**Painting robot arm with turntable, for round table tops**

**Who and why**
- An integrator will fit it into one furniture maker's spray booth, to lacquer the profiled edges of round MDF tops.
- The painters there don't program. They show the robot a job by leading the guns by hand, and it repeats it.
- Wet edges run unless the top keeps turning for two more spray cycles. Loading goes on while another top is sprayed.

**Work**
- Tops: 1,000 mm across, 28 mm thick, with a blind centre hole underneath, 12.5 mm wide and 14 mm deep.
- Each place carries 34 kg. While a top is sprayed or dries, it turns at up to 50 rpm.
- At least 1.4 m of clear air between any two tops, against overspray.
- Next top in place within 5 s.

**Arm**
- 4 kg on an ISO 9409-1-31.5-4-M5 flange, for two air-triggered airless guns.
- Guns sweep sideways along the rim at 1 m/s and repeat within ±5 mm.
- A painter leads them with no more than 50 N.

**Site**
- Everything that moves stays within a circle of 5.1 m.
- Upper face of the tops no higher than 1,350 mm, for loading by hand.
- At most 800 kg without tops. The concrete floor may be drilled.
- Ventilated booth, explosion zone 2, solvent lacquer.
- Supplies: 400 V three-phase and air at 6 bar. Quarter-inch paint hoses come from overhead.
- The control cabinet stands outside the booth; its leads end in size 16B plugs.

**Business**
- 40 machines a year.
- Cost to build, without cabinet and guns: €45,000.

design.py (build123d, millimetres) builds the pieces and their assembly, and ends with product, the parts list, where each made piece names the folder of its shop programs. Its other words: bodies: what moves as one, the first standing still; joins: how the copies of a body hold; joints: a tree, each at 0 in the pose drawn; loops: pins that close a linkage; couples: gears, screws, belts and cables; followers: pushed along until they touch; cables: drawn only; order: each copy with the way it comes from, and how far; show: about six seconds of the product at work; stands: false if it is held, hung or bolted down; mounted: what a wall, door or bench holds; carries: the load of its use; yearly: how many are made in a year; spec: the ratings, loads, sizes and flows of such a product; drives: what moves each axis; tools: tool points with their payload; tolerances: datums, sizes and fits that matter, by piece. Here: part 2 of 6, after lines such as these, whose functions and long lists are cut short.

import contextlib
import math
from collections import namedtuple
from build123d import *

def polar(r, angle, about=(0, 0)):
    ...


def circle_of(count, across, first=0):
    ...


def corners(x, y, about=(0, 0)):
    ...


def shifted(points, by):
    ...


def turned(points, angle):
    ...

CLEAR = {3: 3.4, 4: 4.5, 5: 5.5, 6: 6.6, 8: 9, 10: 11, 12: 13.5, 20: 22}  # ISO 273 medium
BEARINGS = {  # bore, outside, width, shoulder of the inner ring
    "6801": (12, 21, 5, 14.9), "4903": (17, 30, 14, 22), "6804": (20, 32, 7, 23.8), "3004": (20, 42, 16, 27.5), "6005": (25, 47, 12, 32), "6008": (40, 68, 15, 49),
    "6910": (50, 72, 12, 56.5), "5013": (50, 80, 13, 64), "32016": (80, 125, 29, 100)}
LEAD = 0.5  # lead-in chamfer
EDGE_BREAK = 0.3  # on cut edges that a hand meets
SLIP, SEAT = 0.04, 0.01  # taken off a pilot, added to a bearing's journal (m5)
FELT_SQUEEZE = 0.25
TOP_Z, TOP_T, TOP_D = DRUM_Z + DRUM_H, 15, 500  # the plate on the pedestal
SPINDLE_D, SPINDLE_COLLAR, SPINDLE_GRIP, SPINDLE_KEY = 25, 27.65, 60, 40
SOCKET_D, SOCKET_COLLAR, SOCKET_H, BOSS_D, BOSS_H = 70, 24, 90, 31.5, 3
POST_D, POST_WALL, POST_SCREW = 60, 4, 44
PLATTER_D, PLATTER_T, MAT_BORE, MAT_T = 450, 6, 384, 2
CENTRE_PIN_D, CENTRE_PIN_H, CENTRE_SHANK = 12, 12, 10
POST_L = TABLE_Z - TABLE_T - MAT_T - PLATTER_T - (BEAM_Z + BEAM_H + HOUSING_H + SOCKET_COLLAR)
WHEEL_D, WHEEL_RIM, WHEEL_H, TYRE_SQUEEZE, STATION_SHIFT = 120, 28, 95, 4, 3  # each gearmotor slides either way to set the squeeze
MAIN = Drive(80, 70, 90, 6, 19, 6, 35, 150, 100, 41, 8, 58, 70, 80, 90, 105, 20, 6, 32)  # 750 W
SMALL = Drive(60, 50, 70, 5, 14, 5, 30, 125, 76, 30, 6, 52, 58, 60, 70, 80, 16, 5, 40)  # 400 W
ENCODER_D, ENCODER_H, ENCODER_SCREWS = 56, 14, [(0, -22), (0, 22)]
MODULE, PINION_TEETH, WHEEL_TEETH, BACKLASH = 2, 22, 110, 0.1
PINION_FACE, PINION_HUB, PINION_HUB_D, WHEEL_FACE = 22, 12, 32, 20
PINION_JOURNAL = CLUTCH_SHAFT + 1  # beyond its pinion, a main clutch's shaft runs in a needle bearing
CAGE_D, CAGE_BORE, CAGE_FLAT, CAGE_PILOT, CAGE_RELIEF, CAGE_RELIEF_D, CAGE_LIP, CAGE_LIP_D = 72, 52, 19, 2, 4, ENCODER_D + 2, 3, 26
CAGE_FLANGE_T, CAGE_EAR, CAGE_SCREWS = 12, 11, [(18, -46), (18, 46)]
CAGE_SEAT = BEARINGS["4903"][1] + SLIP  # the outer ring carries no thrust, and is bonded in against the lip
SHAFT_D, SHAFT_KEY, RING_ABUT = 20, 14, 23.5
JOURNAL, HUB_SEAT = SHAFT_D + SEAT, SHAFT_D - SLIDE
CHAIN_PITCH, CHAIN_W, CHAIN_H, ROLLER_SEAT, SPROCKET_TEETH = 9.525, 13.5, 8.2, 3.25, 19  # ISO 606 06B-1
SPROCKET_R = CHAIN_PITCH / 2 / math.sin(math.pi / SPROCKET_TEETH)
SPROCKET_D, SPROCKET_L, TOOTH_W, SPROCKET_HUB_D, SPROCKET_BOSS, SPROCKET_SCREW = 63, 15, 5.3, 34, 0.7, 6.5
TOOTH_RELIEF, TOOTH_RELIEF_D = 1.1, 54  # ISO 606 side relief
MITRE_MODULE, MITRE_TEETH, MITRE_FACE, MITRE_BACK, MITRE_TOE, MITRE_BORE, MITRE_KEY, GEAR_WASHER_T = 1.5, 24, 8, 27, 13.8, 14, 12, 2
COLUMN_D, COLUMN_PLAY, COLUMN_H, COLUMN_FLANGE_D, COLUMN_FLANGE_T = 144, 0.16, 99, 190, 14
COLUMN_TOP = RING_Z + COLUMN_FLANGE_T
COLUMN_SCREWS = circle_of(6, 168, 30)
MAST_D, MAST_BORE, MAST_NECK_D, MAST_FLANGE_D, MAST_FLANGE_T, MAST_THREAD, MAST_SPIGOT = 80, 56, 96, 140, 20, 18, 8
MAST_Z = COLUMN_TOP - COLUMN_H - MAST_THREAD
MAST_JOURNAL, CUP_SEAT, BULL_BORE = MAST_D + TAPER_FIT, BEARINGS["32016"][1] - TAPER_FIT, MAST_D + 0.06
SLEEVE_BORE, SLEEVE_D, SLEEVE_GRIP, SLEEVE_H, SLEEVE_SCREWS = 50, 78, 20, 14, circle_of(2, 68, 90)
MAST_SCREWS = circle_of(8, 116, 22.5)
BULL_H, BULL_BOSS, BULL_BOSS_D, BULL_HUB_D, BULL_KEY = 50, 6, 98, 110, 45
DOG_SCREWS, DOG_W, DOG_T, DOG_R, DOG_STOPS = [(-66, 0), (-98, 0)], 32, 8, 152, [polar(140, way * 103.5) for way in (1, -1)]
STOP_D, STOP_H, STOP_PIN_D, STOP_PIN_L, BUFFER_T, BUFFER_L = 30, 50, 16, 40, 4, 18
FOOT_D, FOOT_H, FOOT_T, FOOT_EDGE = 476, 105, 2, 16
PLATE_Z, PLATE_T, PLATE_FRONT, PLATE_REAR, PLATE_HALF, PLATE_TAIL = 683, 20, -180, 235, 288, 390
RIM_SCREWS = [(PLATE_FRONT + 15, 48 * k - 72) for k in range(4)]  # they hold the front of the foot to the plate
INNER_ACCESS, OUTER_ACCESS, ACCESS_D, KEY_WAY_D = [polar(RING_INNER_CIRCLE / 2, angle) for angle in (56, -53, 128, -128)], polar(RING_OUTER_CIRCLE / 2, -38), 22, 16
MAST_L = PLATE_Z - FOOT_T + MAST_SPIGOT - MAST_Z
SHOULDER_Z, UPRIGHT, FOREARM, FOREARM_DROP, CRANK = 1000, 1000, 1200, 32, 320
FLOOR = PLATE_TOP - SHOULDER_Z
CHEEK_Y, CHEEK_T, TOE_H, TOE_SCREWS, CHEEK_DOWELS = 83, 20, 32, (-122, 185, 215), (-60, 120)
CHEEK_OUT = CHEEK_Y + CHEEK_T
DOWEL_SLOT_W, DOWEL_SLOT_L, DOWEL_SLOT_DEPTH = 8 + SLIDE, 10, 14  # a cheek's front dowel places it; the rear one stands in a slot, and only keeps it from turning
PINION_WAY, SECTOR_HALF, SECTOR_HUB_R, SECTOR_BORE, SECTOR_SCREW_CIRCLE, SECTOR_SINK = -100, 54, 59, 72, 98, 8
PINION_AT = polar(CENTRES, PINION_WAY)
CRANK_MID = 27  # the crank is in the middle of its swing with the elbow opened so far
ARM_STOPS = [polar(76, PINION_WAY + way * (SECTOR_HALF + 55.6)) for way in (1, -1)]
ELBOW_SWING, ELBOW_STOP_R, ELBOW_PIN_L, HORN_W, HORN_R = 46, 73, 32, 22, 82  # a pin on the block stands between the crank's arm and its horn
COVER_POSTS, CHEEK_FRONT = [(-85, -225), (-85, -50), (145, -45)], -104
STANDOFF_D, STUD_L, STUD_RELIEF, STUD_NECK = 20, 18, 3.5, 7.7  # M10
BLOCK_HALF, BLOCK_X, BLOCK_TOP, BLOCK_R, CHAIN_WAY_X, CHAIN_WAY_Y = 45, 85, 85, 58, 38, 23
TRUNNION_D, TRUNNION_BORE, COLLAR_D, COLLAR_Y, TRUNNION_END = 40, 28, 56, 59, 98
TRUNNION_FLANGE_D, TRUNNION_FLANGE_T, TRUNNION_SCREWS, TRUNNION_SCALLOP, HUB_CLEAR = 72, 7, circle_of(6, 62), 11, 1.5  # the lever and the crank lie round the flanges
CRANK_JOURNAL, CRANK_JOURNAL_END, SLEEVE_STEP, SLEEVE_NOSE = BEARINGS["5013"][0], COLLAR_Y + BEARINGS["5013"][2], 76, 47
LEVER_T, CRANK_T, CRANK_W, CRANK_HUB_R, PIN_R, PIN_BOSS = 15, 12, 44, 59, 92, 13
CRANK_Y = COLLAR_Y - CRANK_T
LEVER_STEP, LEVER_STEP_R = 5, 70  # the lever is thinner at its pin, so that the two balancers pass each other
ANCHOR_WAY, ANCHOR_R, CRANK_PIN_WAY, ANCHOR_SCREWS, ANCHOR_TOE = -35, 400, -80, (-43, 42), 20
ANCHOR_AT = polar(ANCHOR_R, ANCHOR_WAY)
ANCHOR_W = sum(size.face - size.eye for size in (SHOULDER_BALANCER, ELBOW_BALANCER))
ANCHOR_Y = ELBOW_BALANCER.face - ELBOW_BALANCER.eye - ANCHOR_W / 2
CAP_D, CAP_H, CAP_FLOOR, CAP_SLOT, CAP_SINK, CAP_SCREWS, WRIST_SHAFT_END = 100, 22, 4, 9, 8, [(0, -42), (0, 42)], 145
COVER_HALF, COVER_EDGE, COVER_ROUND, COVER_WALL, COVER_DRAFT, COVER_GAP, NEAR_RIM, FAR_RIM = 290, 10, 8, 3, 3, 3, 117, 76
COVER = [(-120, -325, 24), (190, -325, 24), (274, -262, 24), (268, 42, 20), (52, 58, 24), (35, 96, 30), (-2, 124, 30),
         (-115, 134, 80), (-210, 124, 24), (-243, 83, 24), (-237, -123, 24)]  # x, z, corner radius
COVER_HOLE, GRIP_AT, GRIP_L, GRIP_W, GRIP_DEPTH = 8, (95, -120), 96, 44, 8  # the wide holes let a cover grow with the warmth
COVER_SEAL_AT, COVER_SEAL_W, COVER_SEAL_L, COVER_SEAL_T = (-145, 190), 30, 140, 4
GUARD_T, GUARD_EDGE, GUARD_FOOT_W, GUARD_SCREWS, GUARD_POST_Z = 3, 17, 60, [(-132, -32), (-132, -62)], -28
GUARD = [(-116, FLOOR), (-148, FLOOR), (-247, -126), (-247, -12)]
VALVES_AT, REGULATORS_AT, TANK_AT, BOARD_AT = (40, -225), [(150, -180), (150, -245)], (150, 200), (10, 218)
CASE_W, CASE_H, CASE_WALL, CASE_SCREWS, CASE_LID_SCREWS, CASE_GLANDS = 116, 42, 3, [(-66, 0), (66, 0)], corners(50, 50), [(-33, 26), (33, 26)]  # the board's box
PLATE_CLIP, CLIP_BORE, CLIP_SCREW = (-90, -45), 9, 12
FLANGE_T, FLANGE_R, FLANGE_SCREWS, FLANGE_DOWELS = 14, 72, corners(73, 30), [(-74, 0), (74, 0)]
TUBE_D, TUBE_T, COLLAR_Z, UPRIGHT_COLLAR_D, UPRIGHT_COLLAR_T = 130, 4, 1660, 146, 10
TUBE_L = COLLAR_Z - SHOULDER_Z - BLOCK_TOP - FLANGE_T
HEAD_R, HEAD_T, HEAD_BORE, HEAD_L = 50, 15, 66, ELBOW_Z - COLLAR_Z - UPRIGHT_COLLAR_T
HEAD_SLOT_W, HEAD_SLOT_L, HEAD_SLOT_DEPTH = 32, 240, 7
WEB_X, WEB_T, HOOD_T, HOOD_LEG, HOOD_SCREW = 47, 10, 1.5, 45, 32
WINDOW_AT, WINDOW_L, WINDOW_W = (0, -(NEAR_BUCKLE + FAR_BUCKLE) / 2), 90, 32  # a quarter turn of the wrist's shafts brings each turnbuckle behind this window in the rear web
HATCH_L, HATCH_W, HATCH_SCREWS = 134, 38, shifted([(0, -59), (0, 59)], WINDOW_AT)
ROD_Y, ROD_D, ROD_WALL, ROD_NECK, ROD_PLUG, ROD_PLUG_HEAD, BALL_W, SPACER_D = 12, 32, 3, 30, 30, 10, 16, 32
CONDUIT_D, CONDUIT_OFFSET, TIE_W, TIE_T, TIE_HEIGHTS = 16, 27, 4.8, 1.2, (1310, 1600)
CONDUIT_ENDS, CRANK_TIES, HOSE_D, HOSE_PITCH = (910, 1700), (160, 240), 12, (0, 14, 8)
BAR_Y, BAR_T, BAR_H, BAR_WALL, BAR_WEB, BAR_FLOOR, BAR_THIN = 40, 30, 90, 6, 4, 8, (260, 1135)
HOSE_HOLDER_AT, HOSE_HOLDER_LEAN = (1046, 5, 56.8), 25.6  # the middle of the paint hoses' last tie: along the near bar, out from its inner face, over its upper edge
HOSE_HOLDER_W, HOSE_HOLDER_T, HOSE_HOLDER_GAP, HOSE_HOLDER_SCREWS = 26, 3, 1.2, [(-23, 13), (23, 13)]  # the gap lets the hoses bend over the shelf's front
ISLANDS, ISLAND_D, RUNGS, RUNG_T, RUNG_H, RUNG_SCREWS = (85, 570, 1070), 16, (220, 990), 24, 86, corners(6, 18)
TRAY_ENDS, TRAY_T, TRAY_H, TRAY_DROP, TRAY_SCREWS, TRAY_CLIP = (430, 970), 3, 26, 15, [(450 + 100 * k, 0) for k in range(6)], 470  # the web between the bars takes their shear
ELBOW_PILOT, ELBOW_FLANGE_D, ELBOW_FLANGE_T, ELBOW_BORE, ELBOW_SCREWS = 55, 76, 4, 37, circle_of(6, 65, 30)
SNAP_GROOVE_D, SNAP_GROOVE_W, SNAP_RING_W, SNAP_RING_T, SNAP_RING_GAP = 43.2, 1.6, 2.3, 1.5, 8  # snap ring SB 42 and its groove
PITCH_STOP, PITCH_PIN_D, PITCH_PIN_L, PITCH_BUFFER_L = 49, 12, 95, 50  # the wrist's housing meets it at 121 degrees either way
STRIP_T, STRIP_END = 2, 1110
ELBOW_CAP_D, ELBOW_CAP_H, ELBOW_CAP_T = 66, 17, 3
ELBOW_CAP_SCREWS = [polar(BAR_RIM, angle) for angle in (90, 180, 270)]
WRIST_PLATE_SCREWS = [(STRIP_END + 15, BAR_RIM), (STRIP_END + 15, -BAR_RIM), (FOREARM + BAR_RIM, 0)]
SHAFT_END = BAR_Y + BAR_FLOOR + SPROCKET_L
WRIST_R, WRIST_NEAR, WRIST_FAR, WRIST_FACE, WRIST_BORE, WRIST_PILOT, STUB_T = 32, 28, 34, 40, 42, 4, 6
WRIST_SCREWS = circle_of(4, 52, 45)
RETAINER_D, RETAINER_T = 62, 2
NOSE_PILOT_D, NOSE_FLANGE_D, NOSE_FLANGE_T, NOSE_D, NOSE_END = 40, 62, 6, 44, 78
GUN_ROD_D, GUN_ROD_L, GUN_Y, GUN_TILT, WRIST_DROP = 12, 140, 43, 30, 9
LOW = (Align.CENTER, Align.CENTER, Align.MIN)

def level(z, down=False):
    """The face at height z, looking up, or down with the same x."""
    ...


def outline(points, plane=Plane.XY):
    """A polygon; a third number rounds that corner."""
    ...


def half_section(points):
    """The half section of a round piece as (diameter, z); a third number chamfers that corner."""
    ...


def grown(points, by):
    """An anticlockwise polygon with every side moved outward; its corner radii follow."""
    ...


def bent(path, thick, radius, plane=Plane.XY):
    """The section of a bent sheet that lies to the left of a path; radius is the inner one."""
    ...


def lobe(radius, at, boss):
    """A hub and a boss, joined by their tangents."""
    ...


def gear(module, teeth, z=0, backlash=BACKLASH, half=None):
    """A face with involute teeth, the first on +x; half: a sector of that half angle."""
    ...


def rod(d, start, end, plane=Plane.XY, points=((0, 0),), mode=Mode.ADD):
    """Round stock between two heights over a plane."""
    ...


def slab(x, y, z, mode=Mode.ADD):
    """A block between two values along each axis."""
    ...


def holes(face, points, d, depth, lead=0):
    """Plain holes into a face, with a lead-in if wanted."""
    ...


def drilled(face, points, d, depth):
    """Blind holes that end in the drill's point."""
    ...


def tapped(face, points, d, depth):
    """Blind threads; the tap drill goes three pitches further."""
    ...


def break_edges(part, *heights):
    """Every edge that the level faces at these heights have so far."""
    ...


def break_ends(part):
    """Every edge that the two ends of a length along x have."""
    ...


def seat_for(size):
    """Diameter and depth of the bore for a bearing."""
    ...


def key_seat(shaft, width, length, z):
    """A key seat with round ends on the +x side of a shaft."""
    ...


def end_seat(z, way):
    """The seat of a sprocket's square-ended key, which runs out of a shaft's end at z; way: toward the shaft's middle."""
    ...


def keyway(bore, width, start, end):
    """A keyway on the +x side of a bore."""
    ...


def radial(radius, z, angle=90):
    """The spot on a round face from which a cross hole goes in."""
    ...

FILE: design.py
def felt(bore, outside, gap):
    """An oiled ring, glued under a hub; it is drawn as cut, so it stands into the face that it runs on."""
    with BuildPart() as piece:
        rod(outside, gap - gap / (1 - FELT_SQUEEZE), gap)
        holes(level(gap), [(0, 0)], bore, 2 * gap)
    return piece.part


def make_spindle_seal():
    return felt(49, 61, BOSS_H)


def make_post_socket():
    bore, spigot = SPINDLE_D + SLIP, POST_D - 2 * POST_WALL - 0.4
    with BuildPart() as piece:
        revolve(half_section([(bore, 0, LEAD), (BOSS_D, 0), (BOSS_D, BOSS_H), (SOCKET_D, BOSS_H, 1), (SOCKET_D, SOCKET_COLLAR, 3), (spigot, SOCKET_COLLAR), (spigot, SOCKET_H, 2),
                         (40, SOCKET_H, LEAD), (40, SPINDLE_GRIP), (bore, SPINDLE_GRIP)]), Axis.Z)
        keyway(SPINDLE_D, 8, 0, SPINDLE_GRIP)
        holes(radial(spigot / 2, POST_SCREW), [(0, 0)], 6, spigot)
    return piece.part


def make_post():
    with BuildPart() as piece:
        rod(POST_D, 0, POST_L)
        holes(level(POST_L), [(0, 0)], POST_D - 2 * POST_WALL, POST_L)
        holes(radial(POST_D / 2, POST_SCREW - SOCKET_COLLAR), [(0, 0)], CLEAR[6], POST_D)
    return piece.part


def make_platter():
    with BuildPart() as piece:
        rod(PLATTER_D, 0, PLATTER_T)
        holes(level(PLATTER_T), circle_of(6, 280), 100, PLATTER_T)
        break_edges(piece, 0, PLATTER_T)
        holes(level(PLATTER_T), [(0, 0)], CENTRE_SHANK, PLATTER_T)
    return piece.part


def make_platter_mat():  # conductive rubber, which grips and earths the work
    return make_washer(MAT_BORE, PLATTER_D, MAT_T)


def make_centring_pin():
    shank, collar, top = CENTRE_SHANK + 0.03, MAT_T - 0.5, MAT_T + CENTRE_PIN_H
    with BuildPart() as piece:
        revolve(half_section([(0, -PLATTER_T), (shank, -PLATTER_T, LEAD), (shank, 0), (20, 0), (20, collar), (CENTRE_PIN_D, collar), (CENTRE_PIN_D, top, 3), (0, top)]), Axis.Z)
    return piece.part


def make_root_wheel():
    bore, rim = SPINDLE_D + SLIP, WHEEL_H - WHEEL_RIM
    with BuildPart() as piece:
        revolve(half_section([(bore, 0, LEAD), (BOSS_D, 0), (BOSS_D, BOSS_H), (64, BOSS_H, 1), (64, rim), (WHEEL_D, rim, 1), (WHEEL_D, WHEEL_H, 1), (40, WHEEL_H, LEAD), (40, SPINDLE_GRIP), (bore, SPINDLE_GRIP)]), Axis.Z)
        keyway(SPINDLE_D, 8, 0, SPINDLE_GRIP)
    return piece.part


def make_end_washer():
    with BuildPart() as piece:
        rod(36, 0, 4)
        holes(level(4), [(0, 0)], CLEAR[8], 4)
    return piece.part


def make_sprocket():
    step, teeth = 360 / SPROCKET_TEETH, SPROCKET_L - TOOTH_W
    with BuildPart() as piece:
        with BuildSketch(level(teeth)):
            with BuildLine():
                for k in range(SPROCKET_TEETH):
                    seat = polar(SPROCKET_R, k * step)
                    ends = [polar(ROLLER_SEAT, k * step + 180 - way * 62, seat) for way in (-1, 1)]
                    tips = [polar(SPROCKET_D / 2, (k + way * 0.415) * step) for way in (-1, 1)]
                    ThreePointArc(ends[0], polar(SPROCKET_R - ROLLER_SEAT, k * step), ends[1])
                    for end, tip, way in zip(ends, tips, (-1, 1)):
                        TangentArc(end, tip, tangent=polar(1, k * step + way * 28))
                    RadiusArc(tips[1], polar(SPROCKET_D / 2, (k + 0.585) * step), -SPROCKET_D / 2)
            make_face()
        extrude(amount=TOOTH_W)
        for z, way in ((teeth, 1), (SPROCKET_L, -1)):
            relief = [(TOOTH_RELIEF_D, z), (2 * SPROCKET_D - TOOTH_RELIEF_D, z), (2 * SPROCKET_D - TOOTH_RELIEF_D, z + 2 * way * TOOTH_RELIEF)]
            revolve(half_section(relief), Axis.Z, mode=Mode.SUBTRACT)
        revolve(half_section([(0, 0), (RING_ABUT, 0), (RING_ABUT, SPROCKET_BOSS), (SPROCKET_HUB_D, SPROCKET_BOSS), (SPROCKET_HUB_D, teeth), (0, teeth)]), Axis.Z)
        holes(level(0, True), [(0, 0)], SHAFT_D, SPROCKET_L, LEAD)
        keyway(SHAFT_D, 6, 0, SPROCKET_L)
        holes(radial(SPROCKET_HUB_D / 2, SPROCKET_SCREW, 180), [(0, 0)], 4, SPROCKET_HUB_D / 2)
    return piece.part


# ================================================================ axis 1 and turret
GREASE_PORT = radial((COLUMN_D - COLUMN_PLAY) / 2, COLUMN_H / 2, -90)  # between the two bearings


def make_column():
    seat, width = CUP_SEAT, BEARINGS["32016"][2]
    under, pilot = COLUMN_H - COLUMN_FLANGE_T, COLUMN_D - COLUMN_PLAY
    with BuildPart() as piece:
        revolve(half_section([(seat, 0, 1), (pilot, 0, 1), (pilot, under), (COLUMN_FLANGE_D, under, LEAD), (COLUMN_FLANGE_D, COLUMN_H, 1), (seat, COLUMN_H, 1),
                         (seat, COLUMN_H - width), (114, COLUMN_H - width), (114, width), (seat, width)]), Axis.Z)
        with Locations(*[(x, y, COLUMN_H) for x, y in COLUMN_SCREWS]):
            CounterBoreHole(CLEAR[8] / 2, 7, 8, COLUMN_FLANGE_T)
        holes(GREASE_PORT, [(0, 0)], 6, COLUMN_D / 4)
    return piece.part


def make_turret_shaft():
    shoulder, face = COLUMN_TOP + BULL_H - MAST_Z, MAST_L - MAST_SPIGOT
    with BuildPart() as piece:
        revolve(half_section([(MAST_BORE, 0, 2), (MAST_D, 0, 1.5), (MAST_D, MAST_THREAD), (77, MAST_THREAD), (77, MAST_THREAD + 4), (MAST_JOURNAL, MAST_THREAD + 4), (MAST_JOURNAL, shoulder),  # M80 x 2 for the locknut
                         (MAST_NECK_D, shoulder, LEAD), (MAST_NECK_D, face - MAST_FLANGE_T), (MAST_FLANGE_D, face - MAST_FLANGE_T, 1), (MAST_FLANGE_D, face, 1),
                         (MAST_D - SLIP, face), (MAST_D - SLIP, MAST_L, 1), (MAST_BORE, MAST_L, 2)]), Axis.Z)
        key_seat(MAST_JOURNAL, 14, BULL_KEY, shoulder - BULL_H / 2)
        holes(level(face), MAST_SCREWS, 10, MAST_FLANGE_T)
        for end in (level(0, True), level(MAST_L)):
            tapped(end, SLEEVE_SCREWS, 4, 8)
    return piece.part


def make_turret_wheel():
    rim = BULL_BOSS + WHEEL_FACE
    with BuildPart() as piece:
        extrude(gear(MODULE, WHEEL_TEETH, BULL_BOSS), amount=WHEEL_FACE)
        revolve(half_section([(0, 0), (BULL_BOSS_D, 0, LEAD), (BULL_BOSS_D, BULL_BOSS), (BULL_HUB_D, BULL_BOSS), (BULL_HUB_D, BULL_H, 1), (0, BULL_H)]), Axis.Z)
        holes(level(BULL_H), [(0, 0)], BULL_BORE, BULL_H, 1)
        keyway(MAST_D, 14, 0, BULL_H)
        holes(level(rim), DOG_SCREWS, 8, WHEEL_FACE)
    return piece.part


def make_turret_seal():
    return felt(130, 146, BULL_BOSS)


def make_cable_sleeve():  # it holds the bundle together at each end of the turret shaft, and keeps it off the steel
    spigot = MAST_BORE - 0.4
    with BuildPart() as piece:
        revolve(half_section([(SLEEVE_BORE, -SLEEVE_GRIP, 1), (spigot, -SLEEVE_GRIP, 1), (spigot, 0), (SLEEVE_D, 0, LEAD), (SLEEVE_D, SLEEVE_H, 1), (SLEEVE_BORE, SLEEVE_H, 5)]), Axis.Z)
        holes(level(SLEEVE_H), SLEEVE_SCREWS, CLEAR[4], SLEEVE_H)
    return piece.part


def make_stop_dog():
    with BuildPart() as piece:
        extrude(outline([(x, y, 4) for x, y in corners((DOG_R - 58) / 2, DOG_W / 2, (-(DOG_R + 58) / 2, 0))]), amount=DOG_T)
        holes(level(DOG_T), DOG_SCREWS, CLEAR[8], DOG_T)
    return piece.part


def make_stop_post():
    with BuildPart() as piece:
        revolve(half_section([(CLEAR[12], 0), (STOP_D, 0, LEAD), (STOP_D, STOP_H, 1), (CLEAR[12], STOP_H)]), Axis.Z)
    return piece.part


def make_pinion():
    length = PINION_FACE + PINION_HUB
    with BuildPart() as piece:
        extrude(gear(MODULE, PINION_TEETH), amount=PINION_FACE)
        revolve(half_section([(0, PINION_FACE), (PINION_HUB_D, PINION_FACE), (PINION_HUB_D, length, LEAD), (0, length)]), Axis.Z)
        holes(level(length), [(0, 0)], SHAFT_D, length, LEAD)
        keyway(SHAFT_D, 6, 0, length)
        holes(radial(PINION_HUB_D / 2, length - PINION_HUB / 2, 180), [(0, 0)], 5, PINION_HUB_D / 2)
    return piece.part


def cage_flange():
    with BuildSketch() as sketch:
        Circle(CAGE_D / 2)
        with Locations((CAGE_SCREWS[0][0], 0)):
            SlotCenterToCenter(math.dist(*CAGE_SCREWS), 2 * CAGE_EAR, rotation=90)
        fillet([v for v in sketch.vertices() if abs(math.hypot(v.X, v.Y) - CAGE_D / 2) < 0.01 and abs(v.Y) > CAGE_EAR], 10)
        split(bisect_by=Plane.YZ.offset(-CAGE_FLAT))
    return sketch.sketch


def cage_seat(wall):
    """Where the bearing begins, over a wall of this thickness."""
    return PINION_JOURNAL - wall


def pinion_cage(wall):
    """It holds the needle bearing beyond a pinion, and is open toward the wheel. It is piloted in the same bore as the clutch, in a wall of this thickness."""
    start, width = cage_seat(wall), BEARINGS["4903"][2]
    top, under = start + width + CAGE_LIP, level(-CAGE_PILOT, True)
    with BuildPart() as piece:
        rod(CAGE_D, 0, top)
        rod(MAIN.spigot - SLIP, -CAGE_PILOT, 0)
        split(bisect_by=Plane.YZ.offset(-CAGE_FLAT))
        extrude(cage_flange(), amount=CAGE_FLANGE_T)
        holes(under, [(0, 0)], CAGE_RELIEF_D, CAGE_PILOT + CAGE_RELIEF)
        holes(under, [(0, 0)], CAGE_BORE, CAGE_PILOT + start)
        holes(level(start, True), [(0, 0)], CAGE_SEAT, width, LEAD)
        holes(level(top), [(0, 0)], CAGE_LIP_D, CAGE_LIP)
        holes(level(CAGE_FLANGE_T), CAGE_SCREWS, CLEAR[10], CAGE_FLANGE_T)
    return piece.part


def make_turret_pinion_cage():
    return pinion_cage(TOP_T)


def make_arm_pinion_cage():
    return pinion_cage(CHEEK_T)


def make_turret_foot():
    with BuildPart() as piece:
        revolve(bent([(MAST_D / 2 + 0.5, -FOOT_T), (FOOT_D / 2, -FOOT_T), (FOOT_D / 2, FOOT_H - FOOT_T)], FOOT_T, FOOT_EDGE - FOOT_T, Plane.XZ), Axis.Z)
        holes(level(0), MAST_SCREWS, CLEAR[10], FOOT_T)
        holes(level(0), RIM_SCREWS, CLEAR[8], FOOT_T)
        holes(level(-FOOT_T, True), INNER_ACCESS, ACCESS_D, FOOT_T)
        holes(level(-FOOT_T, True), [OUTER_ACCESS], KEY_WAY_D, FOOT_EDGE)
    return piece.part


CHEEK_ROWS = (-CHEEK_Y - CHEEK_T / 2, CHEEK_Y + CHEEK_T / 2)
VALVE_SCREWS, REGULATOR_SCREWS, TANK_SCREWS = [(-58, 0), (58, 0)], [(-30, 0), (30, 0)], [(-50, 0), (50, 0)]


def make_turret_plate():
    top = level(PLATE_T)
    half = [(PLATE_TAIL, 45, 15), (PLATE_REAR + 25, 45, 20), (PLATE_REAR + 25, PLATE_HALF - 60, 30), (PLATE_REAR - 20, PLATE_HALF, 30), (PLATE_FRONT + 35, PLATE_HALF, 20), (PLATE_FRONT, PLATE_HALF - 60, 30)]
    with BuildPart() as piece:
        extrude(outline(half + [(x, -y, r) for x, y, r in half[::-1]]), amount=PLATE_T)
        break_edges(piece, 0, PLATE_T)
        holes(top, [(0, 0)], MAST_D, PLATE_T, 1)
        holes(top, MAST_SCREWS, CLEAR[10], PLATE_T)
        holes(top, [(x, y) for x in TOE_SCREWS for y in CHEEK_ROWS] + [(ANCHOR_AT[0] + x, ANCHOR_Y) for x in ANCHOR_SCREWS], 10, PLATE_T)
        holes(top, [(CHEEK_DOWELS[0], y) for y in CHEEK_ROWS], 8, PLATE_T)
        with BuildSketch(top):
            with Locations(*[(CHEEK_DOWELS[1], y) for y in CHEEK_ROWS]):
                SlotOverall(DOWEL_SLOT_L, DOWEL_SLOT_W)
        extrude(amount=-DOWEL_SLOT_DEPTH, mode=Mode.SUBTRACT)
        small = GUARD_SCREWS + shifted(VALVE_SCREWS, VALVES_AT) + shifted(TANK_SCREWS, TANK_AT) + [p for at in REGULATORS_AT for p in shifted(REGULATOR_SCREWS, at)]
        tapped(top, small + shifted(CASE_SCREWS, BOARD_AT) + shifted([(0, CLIP_SCREW)], PLATE_CLIP), 5, 12)
        holes(top, RIM_SCREWS, CLEAR[8], PLATE_T)
        holes(top, [*INNER_ACCESS, OUTER_ACCESS], ACCESS_D, PLATE_T)
    return piece.part


CHEEK_FOOT = (-140, 230)


def make_cheek():
    top, toe, (front, rear) = level(CHEEK_T), FLOOR + TOE_H, CHEEK_FOOT
    with BuildPart() as piece:
        with BuildSketch() as sketch:
            add(outline([(front, FLOOR), (rear, FLOOR), (rear, toe, 3), (168, toe, 10), (168, -20, 20), (100, 30, 20), (30, 54, 20), (CHEEK_FRONT, 54, 14), (CHEEK_FRONT, toe, 10), (front, toe, 3)]))
            add(outline([(-55, -262, 20), (135, -262, 20), (135, -85, 20), (50, -85, 20), (50, -205, 20), (-55, -205, 20)]), mode=Mode.SUBTRACT)  # window for cables and hoses
            with Locations((PINION_AT[0] + 55, PINION_AT[1])):
                Rectangle(60, 14, mode=Mode.SUBTRACT)  # way for the encoder's cable
        extrude(amount=CHEEK_T)
        for face in (top, level(0, True)):
            holes(face, [(0, 0)], seat_for("6008")[0], CHEEK_T, LEAD)
        holes(top, CAP_SCREWS, 5, CHEEK_T)
        holes(top, [PINION_AT], MAIN.spigot, CHEEK_T, LEAD)
        holes(level(0, True), [(PINION_AT[0], -PINION_AT[1])], MAIN.spigot, CHEEK_T, LEAD)
        holes(top, corners(MAIN.holes, MAIN.holes, PINION_AT), 8, CHEEK_T)
        holes(top, corners(SMALL.holes, SMALL.holes), 6, CHEEK_T)
        holes(top, COVER_POSTS + shifted(turned(CAGE_SCREWS, PINION_WAY), PINION_AT), 10, CHEEK_T)
        holes(top, ARM_STOPS, STOP_PIN_D, CHEEK_T)
        tapped(Plane((CHEEK_FRONT, GUARD_POST_Z, CHEEK_T / 2), z_dir=(-1, 0, 0)), [(0, 0)], 10, STUD_L + 3)
        holes(Plane((0, toe, CHEEK_T / 2), (1, 0, 0), (0, 1, 0)), [(x, 0) for x in TOE_SCREWS], CLEAR[10], TOE_H)
        drilled(Plane((0, FLOOR, CHEEK_T / 2), (1, 0, 0), (0, -1, 0)), [(x, 0) for x in CHEEK_DOWELS], 8, 14)
    return piece.part


def make_anchor():
    base = FLOOR - ANCHOR_AT[1]
    toe, (front, rear) = base + ANCHOR_TOE, ANCHOR_SCREWS
    with BuildPart() as piece:
        extrude(outline([(front - 14, base), (rear + 14, base), (rear + 14, toe, 3), (18, toe, 10), (18, 18, 17), (-18, 18, 17), (-18, toe, 10), (front - 14, toe, 3)]), amount=ANCHOR_W)
        for face in (level(ANCHOR_W), level(0, True)):
            tapped(face, [(0, 0)], 10, 15)
        holes(Plane((0, toe, ANCHOR_W / 2), (1, 0, 0), (0, 1, 0)), [(x, 0) for x in ANCHOR_SCREWS], CLEAR[10], ANCHOR_TOE)
    return piece.part


def cover_body(rim, inset=0):
    """The faceted body of a cover, from its side face at z = 0 down to the rim; inset gives the room inside."""
    depth, slope = COVER_HALF - rim + bool(inset), math.tan(math.radians(COVER_DRAFT))
    knee = inset * math.tan(math.radians(22.5))
    rows = [(-depth, (depth - COVER_EDGE) * slope - inset), (-COVER_EDGE - knee, knee * slope - inset), (-inset, -COVER_EDGE - knee)]
    with BuildPart() as body:
        loft([outline(grown(COVER, by), level(z)) for z, by in rows], ruled=True)
        fillet([e for e in body.edges() if e.bounding_box().size.Z < 0.01 and e.center().Z > 1 - depth], COVER_ROUND - inset)
        with BuildSketch(level(-inset)) as mouth:  # a hollow for the fingers
            with Locations(GRIP_AT):
                SlotOverall(GRIP_L + 2 * knee, GRIP_W + 2 * knee)
        extrude(mouth.sketch, amount=-GRIP_DEPTH, taper=45, mode=Mode.SUBTRACT)
    return body.part


def cover(rim):
    """A formed shell that is open toward the arm and toward the turret plate."""
    with BuildPart() as piece:
        add(cover_body(rim))
        add(cover_body(rim, COVER_WALL), mode=Mode.SUBTRACT)
        split(bisect_by=Plane((0, FLOOR + COVER_GAP, 0), z_dir=(0, 1, 0)))
        holes(level(0), COVER_POSTS, COVER_HOLE, COVER_WALL)
    return piece.part


def make_near_cover():
    return cover(NEAR_RIM)


def make_far_cover():
    with BuildPart() as piece:
        add(mirror(cover(FAR_RIM), Plane.XZ, mode=Mode.PRIVATE))
    return piece.part


def make_cover_seal():
    """It closes the gap under a cover's front; it is drawn as cut, so the cover stands into it."""
    with BuildPart() as piece:
        extrude(outline([(x, y, 3) for x, y in corners(COVER_SEAL_W / 2, COVER_SEAL_L / 2)]), amount=COVER_SEAL_T)
    return piece.part


def standoff(length):
    """A post with a stud M10, a thread M6 for the cover, and a cross hole for a tommy bar."""
    with BuildPart() as piece:
        revolve(half_section([(0, -STUD_L), (10, -STUD_L, 1), (10, -STUD_RELIEF), (STUD_NECK, -STUD_RELIEF), (STUD_NECK, 0), (STANDOFF_D, 0, LEAD), (STANDOFF_D, length, LEAD), (0, length)]), Axis.Z)
        tapped(level(length), [(0, 0)], 6, 14)
        holes(radial(STANDOFF_D / 2, length - 30), [(0, 0)], 6.2, STANDOFF_D)
    return piece.part


def make_cover_post():
    return standoff(COVER_HALF - COVER_WALL - CHEEK_OUT)


def make_guard_post():
    return standoff(CHEEK_FRONT - GUARD[-1][0] - GUARD_T)


GUARD_FACE = Plane((GUARD[-1][0], CHEEK_ROWS[0], GUARD_POST_Z), (0, 0, 1), (-1, 0, 0))


def make_front_guard():
    with BuildPart() as piece:
        extrude(bent(GUARD[::-1], GUARD_T, 3, Plane.XZ.offset(GUARD_EDGE)), amount=NEAR_RIM - GUARD_EDGE - 2)
        slab((GUARD[1][0] - 12, 0), (-NEAR_RIM, -GUARD_EDGE - GUARD_FOOT_W), (FLOOR, FLOOR + GUARD_T), Mode.SUBTRACT)
        slope = Plane((GUARD[1][0], 0, FLOOR), (0, 1, 0), (GUARD[2][0] - GUARD[1][0], 0, GUARD[2][1] - FLOOR))
        with Locations(slope.location * Pos(-GUARD_EDGE - GUARD_FOOT_W - 25, 0, 0)):
            Box(50, 30, 24, mode=Mode.SUBTRACT)
        holes(level(FLOOR + GUARD_T), GUARD_SCREWS, CLEAR[5], GUARD_T)
        with BuildSketch(GUARD_FACE):
            SlotCenterToCenter(3, CLEAR[6])
        extrude(amount=-GUARD_T, mode=Mode.SUBTRACT)
    return piece.part


# ================================================================ shoulder
FOREARM_WAY = 180 + FOREARM_DROP
STOP_RADIUS = STOP_PIN_D / 2 + BUFFER_T
ELBOW_STOP_WAY = FOREARM_WAY - CRANK_MID - ELBOW_SWING - math.degrees(math.asin((CRANK_W / 2 + STOP_RADIUS) / ELBOW_STOP_R))
ELBOW_STOP = polar(ELBOW_STOP_R, ELBOW_STOP_WAY)
HORN_WAY = ELBOW_STOP_WAY - math.degrees(math.asin((HORN_W / 2 + STOP_RADIUS) / ELBOW_STOP_R)) - (FOREARM_WAY - CRANK_MID + ELBOW_SWING)


def sector_screws(way):
    return circle_of(4, SECTOR_SCREW_CIRCLE, way + 45)


def sector_dowels(way):
    return circle_of(2, SECTOR_SCREW_CIRCLE, way)

def make_shoulder_block():
    knee = (BLOCK_X, 20)
    touch = polar(BLOCK_R, math.degrees(math.atan2(knee[1], knee[0]) - math.acos(BLOCK_R / math.hypot(*knee))))
    top = Plane((0, BLOCK_TOP, 0), (1, 0, 0), (0, 1, 0))
    with BuildPart() as piece:
        with BuildSketch():
            Circle(BLOCK_R)
            add(outline([touch, (*knee, 10), (BLOCK_X, BLOCK_TOP), (-BLOCK_X, BLOCK_TOP), (-BLOCK_X, knee[1], 10), (-touch[0], touch[1])]))
        extrude(amount=BLOCK_HALF, both=True)
        with BuildSketch(top):
            RectangleRounded(2 * CHAIN_WAY_X + 8, 2 * CHAIN_WAY_Y, 9.5)
        extrude(amount=-BLOCK_TOP - BLOCK_R, mode=Mode.SUBTRACT)
        for face in (level(BLOCK_HALF), level(-BLOCK_HALF, True)):
            holes(face, [(0, 0)], TRUNNION_D, BLOCK_HALF, LEAD)
            tapped(face, TRUNNION_SCREWS, 6, 15)
        tapped(level(BLOCK_HALF), sector_screws(PINION_WAY), 8, 15)
        drilled(level(BLOCK_HALF), sector_dowels(PINION_WAY), 10, 17)
        holes(level(-BLOCK_HALF, True), [(ELBOW_STOP[0], -ELBOW_STOP[1])], STOP_PIN_D, BLOCK_HALF - CHAIN_WAY_Y + 1)
        tapped(top, FLANGE_SCREWS, 8, 18)
        drilled(top, FLANGE_DOWELS, 10, 18)
    return piece.part


def trunnion_bore(start, end):
    """Seats for the two bearings of the wrist shaft that runs inside a trunnion."""
    seat, width = seat_for("6804")
    return [(seat, end, 0.3), (seat, end - width), (TRUNNION_BORE, end - width), (TRUNNION_BORE, start + width), (seat, start + width), (seat, start, 0.3)]


def make_shoulder_trunnion():  # its pilot takes the shear, and its bolted flange the moment
    flange = BLOCK_HALF + TRUNNION_FLANGE_T
    with BuildPart() as piece:
        revolve(half_section([(TRUNNION_D - SLIP, CHAIN_WAY_Y, 1), (TRUNNION_D - SLIP, BLOCK_HALF), (TRUNNION_FLANGE_D, BLOCK_HALF), (TRUNNION_FLANGE_D, flange, 0.3), (COLLAR_D, flange),
                         (COLLAR_D, COLLAR_Y, LEAD), (CRANK_JOURNAL + SEAT, COLLAR_Y), (CRANK_JOURNAL + SEAT, CRANK_JOURNAL_END - 0.5, LEAD), (TRUNNION_D + SEAT, CRANK_JOURNAL_END - 0.5),
                         (TRUNNION_D + SEAT, TRUNNION_END, 1), *trunnion_bore(CHAIN_WAY_Y, TRUNNION_END)]), Axis.Z)
        holes(level(COLLAR_Y), TRUNNION_SCREWS, TRUNNION_SCALLOP, COLLAR_Y - flange)
        holes(level(flange), TRUNNION_SCREWS, CLEAR[6], TRUNNION_FLANGE_T)
    return piece.part


CLUTCH_KEY_Y = WRIST_SHAFT_END - SPROCKET_L / 2


def make_shoulder_shaft():
    start = CHAIN_WAY_Y - SPROCKET_L
    with BuildPart() as piece:
        revolve(half_section([(0, start), (HUB_SEAT, start, LEAD), (HUB_SEAT, CHAIN_WAY_Y), (JOURNAL, CHAIN_WAY_Y), (JOURNAL, TRUNNION_END), (RING_ABUT, TRUNNION_END), (RING_ABUT, TRUNNION_END + 4),
                         (HUB_SEAT, TRUNNION_END + 4), (HUB_SEAT, WRIST_SHAFT_END, LEAD), (0, WRIST_SHAFT_END)]), Axis.Z)
        end_seat(start, 1)
        end_seat(WRIST_SHAFT_END, -1)
    return piece.part


def make_sector():
    seat, width = seat_for("5013")
    with BuildPart() as piece:
        with BuildSketch() as sketch:
            add(gear(MODULE, WHEEL_TEETH, half=SECTOR_HALF))
            Circle(SECTOR_HUB_R)
            fillet([v for v in sketch.vertices() if v.X > 0 and abs(math.hypot(v.X, v.Y) - SECTOR_HUB_R) < 0.01], 10)
        extrude(amount=WHEEL_FACE)
        holes(level(WHEEL_FACE), [(0, 0)], SECTOR_BORE, WHEEL_FACE)
        holes(level(0, True), [(0, 0)], seat, width, LEAD)
        with Locations(*[(x, y, WHEEL_FACE) for x, y in sector_screws(0)]):
            CounterBoreHole(CLEAR[8] / 2, 7, SECTOR_SINK, WHEEL_FACE)
        holes(level(WHEEL_FACE), sector_dowels(0), 10, WHEEL_FACE)
    return piece.part


def make_balancer_lever():
    pin = polar(PIN_R, ANCHOR_WAY)
    with BuildPart() as piece:
        extrude(lobe(CRANK_HUB_R, pin, PIN_BOSS), amount=LEVER_T)
        with Locations(polar(LEVER_STEP_R + CRANK_HUB_R, ANCHOR_WAY)):
            Box(2 * CRANK_HUB_R, 2 * CRANK_HUB_R, LEVER_STEP, rotation=(0, 0, ANCHOR_WAY), align=LOW, mode=Mode.SUBTRACT)
        holes(level(LEVER_T), [(0, 0)], TRUNNION_FLANGE_D + HUB_CLEAR, LEVER_T)
        holes(level(LEVER_T), sector_screws(PINION_WAY), CLEAR[8], LEVER_T)
        holes(level(LEVER_T), [pin, *sector_dowels(PINION_WAY)], 10, LEVER_T)
    return piece.part


def make_crank():
    pin = polar(PIN_R, CRANK_PIN_WAY - FOREARM_WAY)
    with BuildPart() as piece:
        with BuildSketch() as sketch:
            add(lobe(CRANK_HUB_R, pin, PIN_BOSS))
            with Locations((CRANK / 2, 0)):
                SlotCenterToCenter(CRANK, CRANK_W)
            fillet([v for v in sketch.vertices() if abs(abs(v.Y) - CRANK_W / 2) < 0.01 and 0 < v.X < CRANK / 2], 10)
            with Locations(polar(HORN_R / 2, HORN_WAY)):
                RectangleRounded(HORN_R, HORN_W, 3, rotation=HORN_WAY)
            fillet([v for v in sketch.vertices() if math.dist((v.X, v.Y), polar(CRANK_HUB_R, HORN_WAY)) < HORN_W / 2 + 1], 6)
        extrude(amount=CRANK_T)
        break_edges(piece, 0, CRANK_T)
        holes(level(CRANK_T), [(0, 0)], TRUNNION_FLANGE_D + HUB_CLEAR, CRANK_T)  # its rim clamps the bearing's outer ring in the sector
        holes(level(CRANK_T), sector_screws(PINION_WAY + CRANK_MID - FOREARM_WAY), 8, CRANK_T)
        holes(level(CRANK_T), [pin, *sector_dowels(PINION_WAY + CRANK_MID - FOREARM_WAY)], 10, CRANK_T)
        holes(level(CRANK_T), [(CRANK, 0)], 12, CRANK_T)
    return piece.part


def make_near_sleeve():  # centres the shoulder's sector on its trunnion
    seat, width = seat_for("5013")
    step = BLOCK_HALF + LEVER_T
    with BuildPart() as piece:
        revolve(half_section([(CRANK_JOURNAL + 0.5, COLLAR_Y, LEAD), (COLLAR_D, COLLAR_Y), (COLLAR_D, step + 0.5), (seat - 1.5 * SLIP, step + 0.5), (seat - 1.5 * SLIP, step + width - 0.5, LEAD),
                         (COLLAR_D, step + width - 0.5), (COLLAR_D, SLEEVE_STEP), (SLEEVE_NOSE, SLEEVE_STEP), (SLEEVE_NOSE, CHEEK_Y), (TRUNNION_D + SLIP, CHEEK_Y), (TRUNNION_D + SLIP, CRANK_JOURNAL_END, LEAD), (CRANK_JOURNAL + 0.5, CRANK_JOURNAL_END)]), Axis.Z)
    return piece.part


def make_far_sleeve():
    with BuildPart() as piece:
        revolve(half_section([(TRUNNION_D + SLIP, CRANK_JOURNAL_END, LEAD), (COLLAR_D, CRANK_JOURNAL_END), (COLLAR_D, SLEEVE_STEP), (SLEEVE_NOSE, SLEEVE_STEP), (SLEEVE_NOSE, CHEEK_Y), (TRUNNION_D + SLIP, CHEEK_Y)]), Axis.Z)
    return piece.part


def make_encoder_housing():  # its spigot is the shoulder of the cheek's bearing
    spigot, low = seat_for("6008")[0] - SLIP, TRUNNION_END - CHEEK_OUT
    with BuildPart() as piece:
        revolve(half_section([(60, low), (spigot, low, LEAD), (spigot, 0), (CAP_D, 0, LEAD), (CAP_D, CAP_H, LEAD), (SMALL.spigot, CAP_H, LEAD), (SMALL.spigot, CAP_FLOOR),
                         (26, CAP_FLOOR), (26, low + 1), (60, low + 1)]), Axis.Z)
        holes(level(CAP_H), corners(SMALL.holes, SMALL.holes), CLEAR[6], CAP_H)
        holes(level(CAP_FLOOR), ENCODER_SCREWS, 3, CAP_FLOOR - low)
        with Locations(*[(x, y, CAP_H) for x, y in CAP_SCREWS]):
            CounterBoreHole(CLEAR[5] / 2, 5, CAP_SINK, CAP_H)
        slab((0, CAP_D), (-CAP_SLOT / 2, CAP_SLOT / 2), (CAP_FLOOR + (ENCODER_H - CAP_SLOT) / 2, CAP_H), Mode.SUBTRACT)  # the encoder's cable drops in here
    return piece.part


# ================================================================ upright
def chain_window(z):
    with BuildSketch(level(z)) as sketch:
        RectangleRounded(2 * CHAIN_WAY_X, 2 * CHAIN_WAY_Y - 2, 5)
    return sketch.sketch


def make_upright_flange():
    with BuildPart() as piece:
        with BuildSketch():
            RectangleRounded(2 * BLOCK_X + 2, 2 * BLOCK_HALF, 8)
            Circle(FLANGE_R)
        extrude(amount=FLANGE_T)
        extrude(chain_window(0), amount=FLANGE_T, mode=Mode.SUBTRACT)
        holes(level(FLANGE_T), FLANGE_SCREWS, CLEAR[8], FLANGE_T)
        holes(level(FLANGE_T), FLANGE_DOWELS, 10, FLANGE_T)
    return piece.part


def make_upright_tube():
    with BuildPart() as piece:
        rod(TUBE_D, 0, TUBE_L)
        holes(level(TUBE_L), [(0, 0)], TUBE_D - 2 * TUBE_T, TUBE_L)
    return piece.part


def make_upright_collar():
    with BuildPart() as piece:
        rod(UPRIGHT_COLLAR_D, 0, UPRIGHT_COLLAR_T)
        extrude(chain_window(0), amount=UPRIGHT_COLLAR_T, mode=Mode.SUBTRACT)
    return piece.part


def make_head_cheek():
    seat, width = seat_for("6910")
    with BuildPart() as piece:
        with BuildSketch():
            Circle(HEAD_R)
            Rectangle(2 * HEAD_R, HEAD_L, align=(Align.CENTER, Align.MAX))
        extrude(amount=HEAD_T)
        with BuildSketch(level(HEAD_T)):
            with Locations((0, 20 - HEAD_L + HEAD_SLOT_L / 2)):
                SlotOverall(HEAD_SLOT_L, HEAD_SLOT_W, rotation=90)
        extrude(amount=-HEAD_SLOT_DEPTH, mode=Mode.SUBTRACT)
        break_edges(piece, 0, HEAD_T)
        holes(level(HEAD_T), [(0, 0)], HEAD_BORE, HEAD_T)
        holes(level(HEAD_T), [(0, 0)], seat, width, LEAD)
    return piece.part


def make_head_web():
    with BuildPart() as piece:
        slab((-CHAIN_WAY_Y, CHAIN_WAY_Y), (-HEAD_L, 0), (0, WEB_T))
        holes(level(WEB_T), [(0, -HOOD_SCREW)], 4, WEB_T)
    return piece.part


def make_rear_web():  # with the front web and the cheeks it closes the head to a box, which carries the torque of axis 1
    with BuildPart() as piece:
        add(make_head_web())
        with BuildSketch():
            with Locations(WINDOW_AT):
                SlotOverall(WINDOW_L, WINDOW_W, rotation=90)
        extrude(amount=WEB_T, mode=Mode.SUBTRACT)
        holes(level(WEB_T), HATCH_SCREWS, 4, WEB_T)
    return piece.part


def make_hatch():  # it lies between the web's two welds
    with BuildPart() as piece:
        with BuildSketch():
            with Locations(WINDOW_AT):
                RectangleRounded(HATCH_W, HATCH_L, 5)
        extrude(amount=HOOD_T)
        holes(level(HOOD_T), HATCH_SCREWS, CLEAR[4], HOOD_T)
    return piece.part


def make_head_hood():
    with BuildPart() as piece:
        with BuildSketch(Plane.XZ):
            for radius, mode in ((WEB_X + HOOD_T, Mode.ADD), (WEB_X, Mode.SUBTRACT)):
                with Locations((0, -HOOD_LEG)):
                    SlotCenterToCenter(2 * HOOD_LEG, 2 * radius, rotation=90, mode=mode)
        extrude(amount=CHAIN_WAY_Y - 3, both=True)
        split(bisect_by=level(-HOOD_LEG))
        holes(Plane.YZ.offset(WEB_X + HOOD_T), [(0, -HOOD_SCREW)], CLEAR[4], 2 * (WEB_X + HOOD_T))
    return piece.part


# ================================================================ link rod
def make_rod_tube():
    end = UPRIGHT - 2 * (ROD_NECK + ROD_PLUG_HEAD)
    with BuildPart() as piece:
        rod(ROD_D, 0, end)
        holes(level(end), [(0, 0)], ROD_D - 2 * ROD_WALL, end)
    return piece.part


def make_rod_plug():
    spigot = ROD_D - 2 * ROD_WALL - 0.3
    with BuildPart() as piece:
        revolve(half_section([(12, 0), (ROD_D, 0, 3), (ROD_D, ROD_PLUG_HEAD), (spigot, ROD_PLUG_HEAD), (spigot, ROD_PLUG, 1), (12, ROD_PLUG)]), Axis.Z)
    return piece.part


def spacer(length):
    with BuildPart() as piece:
        revolve(half_section([(12.2, 0), (16, 0), (SPACER_D, 16), (SPACER_D, length, LEAD), (12.2, length)]), Axis.Z)
    return piece.part


def make_long_spacer():
    return spacer(BAR_Y + ROD_Y - BALL_W / 2)


def make_short_spacer():
    return spacer(BAR_Y - ROD_Y - BALL_W / 2)


def make_crank_spacer():
    return spacer(CRANK_Y - ROD_Y - BALL_W / 2)


# ================================================================ forearm, measured from the elbow
def make_forearm_bar():
    seat, width = seat_for("6804")
    top, pocket = level(BAR_T), BAR_H - 2 * BAR_WALL
    with BuildPart() as piece:
        with BuildSketch():
            with Locations((FOREARM / 2, 0)):
                SlotCenterToCenter(FOREARM, BAR_H)
        extrude(amount=BAR_T)
        break_edges(piece, 0, BAR_T)
        with BuildSketch(top):  # the chain's way
            with Locations((FOREARM / 2, 0)):
                SlotCenterToCenter(FOREARM, pocket)
        extrude(amount=BAR_FLOOR - BAR_T, mode=Mode.SUBTRACT)
        with BuildSketch(level(BAR_FLOOR)):
            with Locations((sum(BAR_THIN) / 2, 0)):
                RectangleRounded(BAR_THIN[1] - BAR_THIN[0], pocket, 10)
        extrude(amount=BAR_WEB - BAR_FLOOR, mode=Mode.SUBTRACT)
        rod(ISLAND_D, BAR_WEB, BAR_T, points=[(x, 0) for x in ISLANDS])
        holes(level(BAR_FLOOR), [(0, 0)], ELBOW_PILOT, BAR_FLOOR, LEAD)
        holes(level(BAR_FLOOR), ELBOW_SCREWS, 4, BAR_FLOOR)
        holes(level(BAR_FLOOR), [(FOREARM, 0)], TRUNNION_BORE, BAR_FLOOR)
        holes(level(BAR_FLOOR), [(FOREARM, 0)], seat, width, LEAD)
        holes(level(BAR_FLOOR), [p for x in RUNGS for p in shifted(RUNG_SCREWS, (x, 0))], CLEAR[6], BAR_FLOOR)
        holes(level(BAR_FLOOR), [(x, 0) for x in RUNGS], 6, BAR_FLOOR)
        holes(level(BAR_FLOOR), [(FOREARM - PITCH_STOP, 0)], PITCH_PIN_D, BAR_FLOOR)
        holes(level(BAR_WEB), TRAY_SCREWS, CLEAR[5], BAR_WEB)
        holes(level(BAR_WEB), [(CRANK, 0)], 12.2, BAR_WEB)
        tapped(top, [(x, 0) for x in ISLANDS], 5, 10)
        tapped(top, ELBOW_CAP_SCREWS + WRIST_PLATE_SCREWS, 3, 7)
        holes(HOSE_HOLDER_FACE, HOSE_HOLDER_SCREWS, 5, BAR_WALL + 1)
        for x, way in ((-BAR_H / 2, -1), (FOREARM + BAR_H / 2, 1)):  # a key reaches the sprockets' set screws
            holes(Plane((x, 0, BAR_FLOOR + SPROCKET_SCREW), z_dir=(way, 0, 0)), [(0, 0)], CLEAR[5], BAR_WALL + 1)
    return piece.part


def make_rung():
    with BuildPart() as piece:
        with BuildSketch():
            RectangleRounded(RUNG_T, RUNG_H, 3)
        extrude(amount=BAR_Y, both=True)
        for face in (level(BAR_Y), level(-BAR_Y, True)):
            tapped(face, RUNG_SCREWS, 6, 14)
            drilled(face, [(0, 0)], 6, 12)
    return piece.part


def forearm_web_blank():
    with BuildPart() as piece:
        path = [(-BAR_Y, TRAY_H), (-BAR_Y, 0), (BAR_Y, 0), (BAR_Y, TRAY_H)]
        extrude(bent(path, TRAY_T, TRAY_T, Plane.YZ.offset(TRAY_ENDS[0])), amount=TRAY_ENDS[1] - TRAY_ENDS[0])
        holes(Plane.XZ.offset(BAR_Y), shifted(TRAY_SCREWS, (0, TRAY_DROP)), CLEAR[5], 2 * BAR_Y)
        holes(level(TRAY_T), [(TRAY_CLIP, CLIP_SCREW)], CLEAR[5], TRAY_T)
    return piece.part


def make_forearm_web():
    with BuildPart() as piece:
        add(forearm_web_blank())
        rims = piece.edges().filter_by(Axis.X).group_by(Axis.Z)[-1]
        chamfer([*piece.faces().filter_by(Plane.YZ).edges(), *rims], EDGE_BREAK)
    return piece.part


HOSE_HOLDER_FACE = Plane((HOSE_HOLDER_AT[0], -BAR_H / 2, 0), (1, 0, 0), (0, -1, 0))  # on the near bar's upper edge


def make_hose_holder():
    """Its shelf lies under the paint hoses, and their last tie goes through it."""
    lean, outer, thick = HOSE_HOLDER_LEAN, BAR_T - 1, HOSE_HOLDER_T
    y, z = polar(-HOSE_D / 2 - HOSE_HOLDER_GAP, 90 - lean, HOSE_HOLDER_AT[1:])
    shelf = Plane((0, y, z), (1, 0, 0), (0, *polar(1, 90 - lean)))
    with BuildPart() as piece:
        path = [(4, 0), (outer, 0), (outer, z - (outer - y) * math.tan(math.radians(lean))), polar(22, 180 - lean, (y, z))]
        extrude(bent(path, thick, thick, Plane.YZ), amount=HOSE_HOLDER_W / 2, both=True)
        break_ends(piece)
        slab((-30, 30), (4, 22), (0, thick))
        holes(level(thick), HOSE_HOLDER_SCREWS, CLEAR[5], thick)
        rod(7, -thick - 1, 1, shelf, circle_of(2, math.hypot(*HOSE_PITCH) + HOSE_D + TIE_T, 68.5), Mode.SUBTRACT)
    return piece.part


def make_chain_cover():
    with BuildPart() as piece:
        with BuildSketch():
            add(outline([(12, -BAR_H / 2), (STRIP_END, -BAR_H / 2), (STRIP_END, BAR_H / 2), (12, BAR_H / 2)]))
            Circle(BAR_H / 2 + 0.5, mode=Mode.SUBTRACT)
        extrude(amount=STRIP_T)
        break_edges(piece, 0, STRIP_T)
        holes(level(STRIP_T), [(x, 0) for x in ISLANDS], CLEAR[5], STRIP_T)
    return piece.part


def make_wrist_plate():
    with BuildPart() as piece:
        with BuildSketch():
            add(outline([(STRIP_END + 0.5, -BAR_H / 2 - 1), (FOREARM, -BAR_H / 2 - 1), (FOREARM, BAR_H / 2 + 1), (STRIP_END + 0.5, BAR_H / 2 + 1)]))
            with Locations((FOREARM, 0)):
                Circle(BAR_H / 2 + 1)
        extrude(amount=STRIP_T)
        holes(level(STRIP_T), WRIST_PLATE_SCREWS, CLEAR[3], STRIP_T)
    return piece.part


def make_elbow_cap():
    with BuildPart() as piece:
        revolve(half_section([(54, 0), (BAR_H, 0), (BAR_H, ELBOW_CAP_T), (ELBOW_CAP_D, ELBOW_CAP_T), (ELBOW_CAP_D, ELBOW_CAP_H, 3), (0, ELBOW_CAP_H), (0, ELBOW_CAP_H - 4), (54, ELBOW_CAP_H - 4)]), Axis.Z)
        holes(level(ELBOW_CAP_T), ELBOW_CAP_SCREWS, CLEAR[3], ELBOW_CAP_T)
    return piece.part


ELBOW_FACE = BAR_Y + BAR_FLOOR + ELBOW_FLANGE_T
IDLER_BEARING = BAR_Y + BAR_FLOOR - BEARINGS["3004"][2]


def make_elbow_trunnion():  # a cartridge that goes through the bar from outside
    journal, pilot, seat = BEARINGS["6910"][0] + SEAT, ELBOW_PILOT - SLIP, seat_for("3004")[0]
    start, collar, under = CHAIN_WAY_Y + 1, CHAIN_WAY_Y + HEAD_T, BAR_Y + BAR_FLOOR
    with BuildPart() as piece:
        revolve(half_section([(ELBOW_BORE, start), (journal, start, 1), (journal, collar), (pilot, collar, LEAD), (pilot, under), (ELBOW_FLANGE_D, under), (ELBOW_FLANGE_D, ELBOW_FACE, 0.3),
                         (seat, ELBOW_FACE, LEAD), (seat, IDLER_BEARING), (ELBOW_BORE, IDLER_BEARING)]), Axis.Z)
        rod(SNAP_GROOVE_D, under, under + SNAP_GROOVE_W, mode=Mode.SUBTRACT)
        with Locations(*[(x, y, ELBOW_FACE) for x, y in ELBOW_SCREWS]):
            CounterSinkHole(CLEAR[4] / 2, 4.5, ELBOW_FLANGE_T, 90)
    return piece.part


def make_snap_ring():  # it shuts the idler's bearing in the trunnion; it has no lugs, as the sprocket's hub turns inside it
    with BuildPart() as piece:
        with BuildSketch():
            Circle(SNAP_GROOVE_D / 2)
            Circle(SNAP_GROOVE_D / 2 - SNAP_RING_W, mode=Mode.SUBTRACT)
            Rectangle(SNAP_GROOVE_D, SNAP_RING_GAP, align=(Align.MIN, Align.CENTER), mode=Mode.SUBTRACT)
        extrude(amount=SNAP_RING_T)
    return piece.part


def make_elbow_shaft():
    start, under, collar = CHAIN_WAY_Y - SPROCKET_L, BAR_Y + BAR_FLOOR, 25
    with BuildPart() as piece:
        revolve(half_section([(0, start), (HUB_SEAT, start, LEAD), (HUB_SEAT, CHAIN_WAY_Y), (collar, CHAIN_WAY_Y), (collar, IDLER_BEARING), (JOURNAL, IDLER_BEARING), (JOURNAL, under),
                         (HUB_SEAT, under), (HUB_SEAT, SHAFT_END, LEAD), (0, SHAFT_END)]), Axis.Z)
        end_seat(start, 1)
        end_seat(SHAFT_END, -1)
    return piece.part


# ================================================================ wrist, measured from where its two axes cross
WRIST_BEARING = BAR_Y + BAR_FLOOR - BEARINGS["6804"][2]
STUB_SCREWS = circle_of(4, 52, 45 - FOREARM_DROP + WRIST_DROP)
MITRE_SEAT, MITRE_START, MITRE_KEY_Z = MITRE_BORE + SEAT, MITRE_TOE + 0.5, MITRE_BACK - MITRE_KEY / 2 - 0.5
SPROCKET_END = [(JOURNAL, WRIST_BEARING), (JOURNAL, SHAFT_END - SPROCKET_L), (HUB_SEAT, SHAFT_END - SPROCKET_L), (HUB_SEAT, SHAFT_END, LEAD), (0, SHAFT_END)]


def make_wrist_housing():
    seat, width = seat_for("6804")
    near, far, nose = level(WRIST_NEAR), level(-WRIST_FAR, True), Plane((-WRIST_FACE, 0, 0), (0, 1, 0), (-1, 0, 0))
    with BuildPart() as piece:
        with BuildSketch(near):
            Circle(WRIST_R)
            Rectangle(WRIST_FACE, 2 * WRIST_R, align=(Align.MAX, Align.CENTER))
        extrude(amount=-WRIST_NEAR - WRIST_FAR)
        holes(near, [(0, 0)], WRIST_BORE, WRIST_NEAR + WRIST_FAR - width - 3, LEAD)
        holes(far, [(0, 0)], TRUNNION_BORE, width + 3)
        holes(far, [(0, 0)], seat, width, LEAD)
        holes(nose, [(0, 0)], NOSE_PILOT_D, WRIST_FACE, LEAD)
        for face in (near, far, nose):
            tapped(face, WRIST_SCREWS, 4, 8)
    return piece.part


def make_bearing_retainer():  # it shuts the mitre shaft's bearing in the housing, and takes the gears' thrust
    with BuildPart() as piece:
        rod(RETAINER_D, 0, RETAINER_T)
        holes(level(RETAINER_T), [(0, 0)], TRUNNION_BORE, RETAINER_T)
        holes(level(RETAINER_T), WRIST_SCREWS, CLEAR[4], RETAINER_T)
    return piece.part


def make_pitch_shaft():
    seat, width = seat_for("6801")
    low, face = WRIST_NEAR - WRIST_PILOT, WRIST_NEAR + STUB_T
    with BuildPart() as piece:
        revolve(half_section([(seat, low, 0.3), (WRIST_BORE - SLIP, low, LEAD), (WRIST_BORE - SLIP, WRIST_NEAR), (2 * WRIST_R, WRIST_NEAR), (2 * WRIST_R, face, 0.3), (RING_ABUT, face), (RING_ABUT, WRIST_BEARING),
                         *SPROCKET_END, (0, low + width + 1), (18, low + width + 1), (18, low + width), (seat, low + width)]), Axis.Z)
        end_seat(SHAFT_END, -1)
        with Locations(*[(x, y, face) for x, y in STUB_SCREWS]):
            CounterSinkHole(CLEAR[4] / 2, 4.5, STUB_T, 90)
    return piece.part


def make_mitre_shaft():
    low, tail = WRIST_PILOT - WRIST_NEAR - BEARINGS["6801"][2], BEARINGS["6801"][0] + SEAT
    with BuildPart() as piece:
        revolve(half_section([(0, low + 2.6), (3, low), (tail, low, LEAD), (tail, MITRE_START), (MITRE_SEAT, MITRE_START, LEAD), (MITRE_SEAT, MITRE_BACK), (JOURNAL, MITRE_BACK, LEAD), (JOURNAL, WRIST_FAR),
                         (RING_ABUT, WRIST_FAR), (RING_ABUT, WRIST_BEARING), *SPROCKET_END]), Axis.Z)
        end_seat(SHAFT_END, -1)
        key_seat(MITRE_SEAT, 5, MITRE_KEY + 5, MITRE_KEY_Z)
    return piece.part


def make_mitre_spacer():  # it keeps the first mitre gear on its shoulder
    bore, nose, length = BEARINGS["6801"][0] + 0.2, BEARINGS["6801"][3] - 0.1, MITRE_TOE + WRIST_NEAR - WRIST_PILOT
    with BuildPart() as piece:
        revolve(half_section([(bore, 0), (17, 0, 0.3), (17, length - 2), (nose, length - 2), (nose, length), (bore, length)]), Axis.Z)
    return piece.part
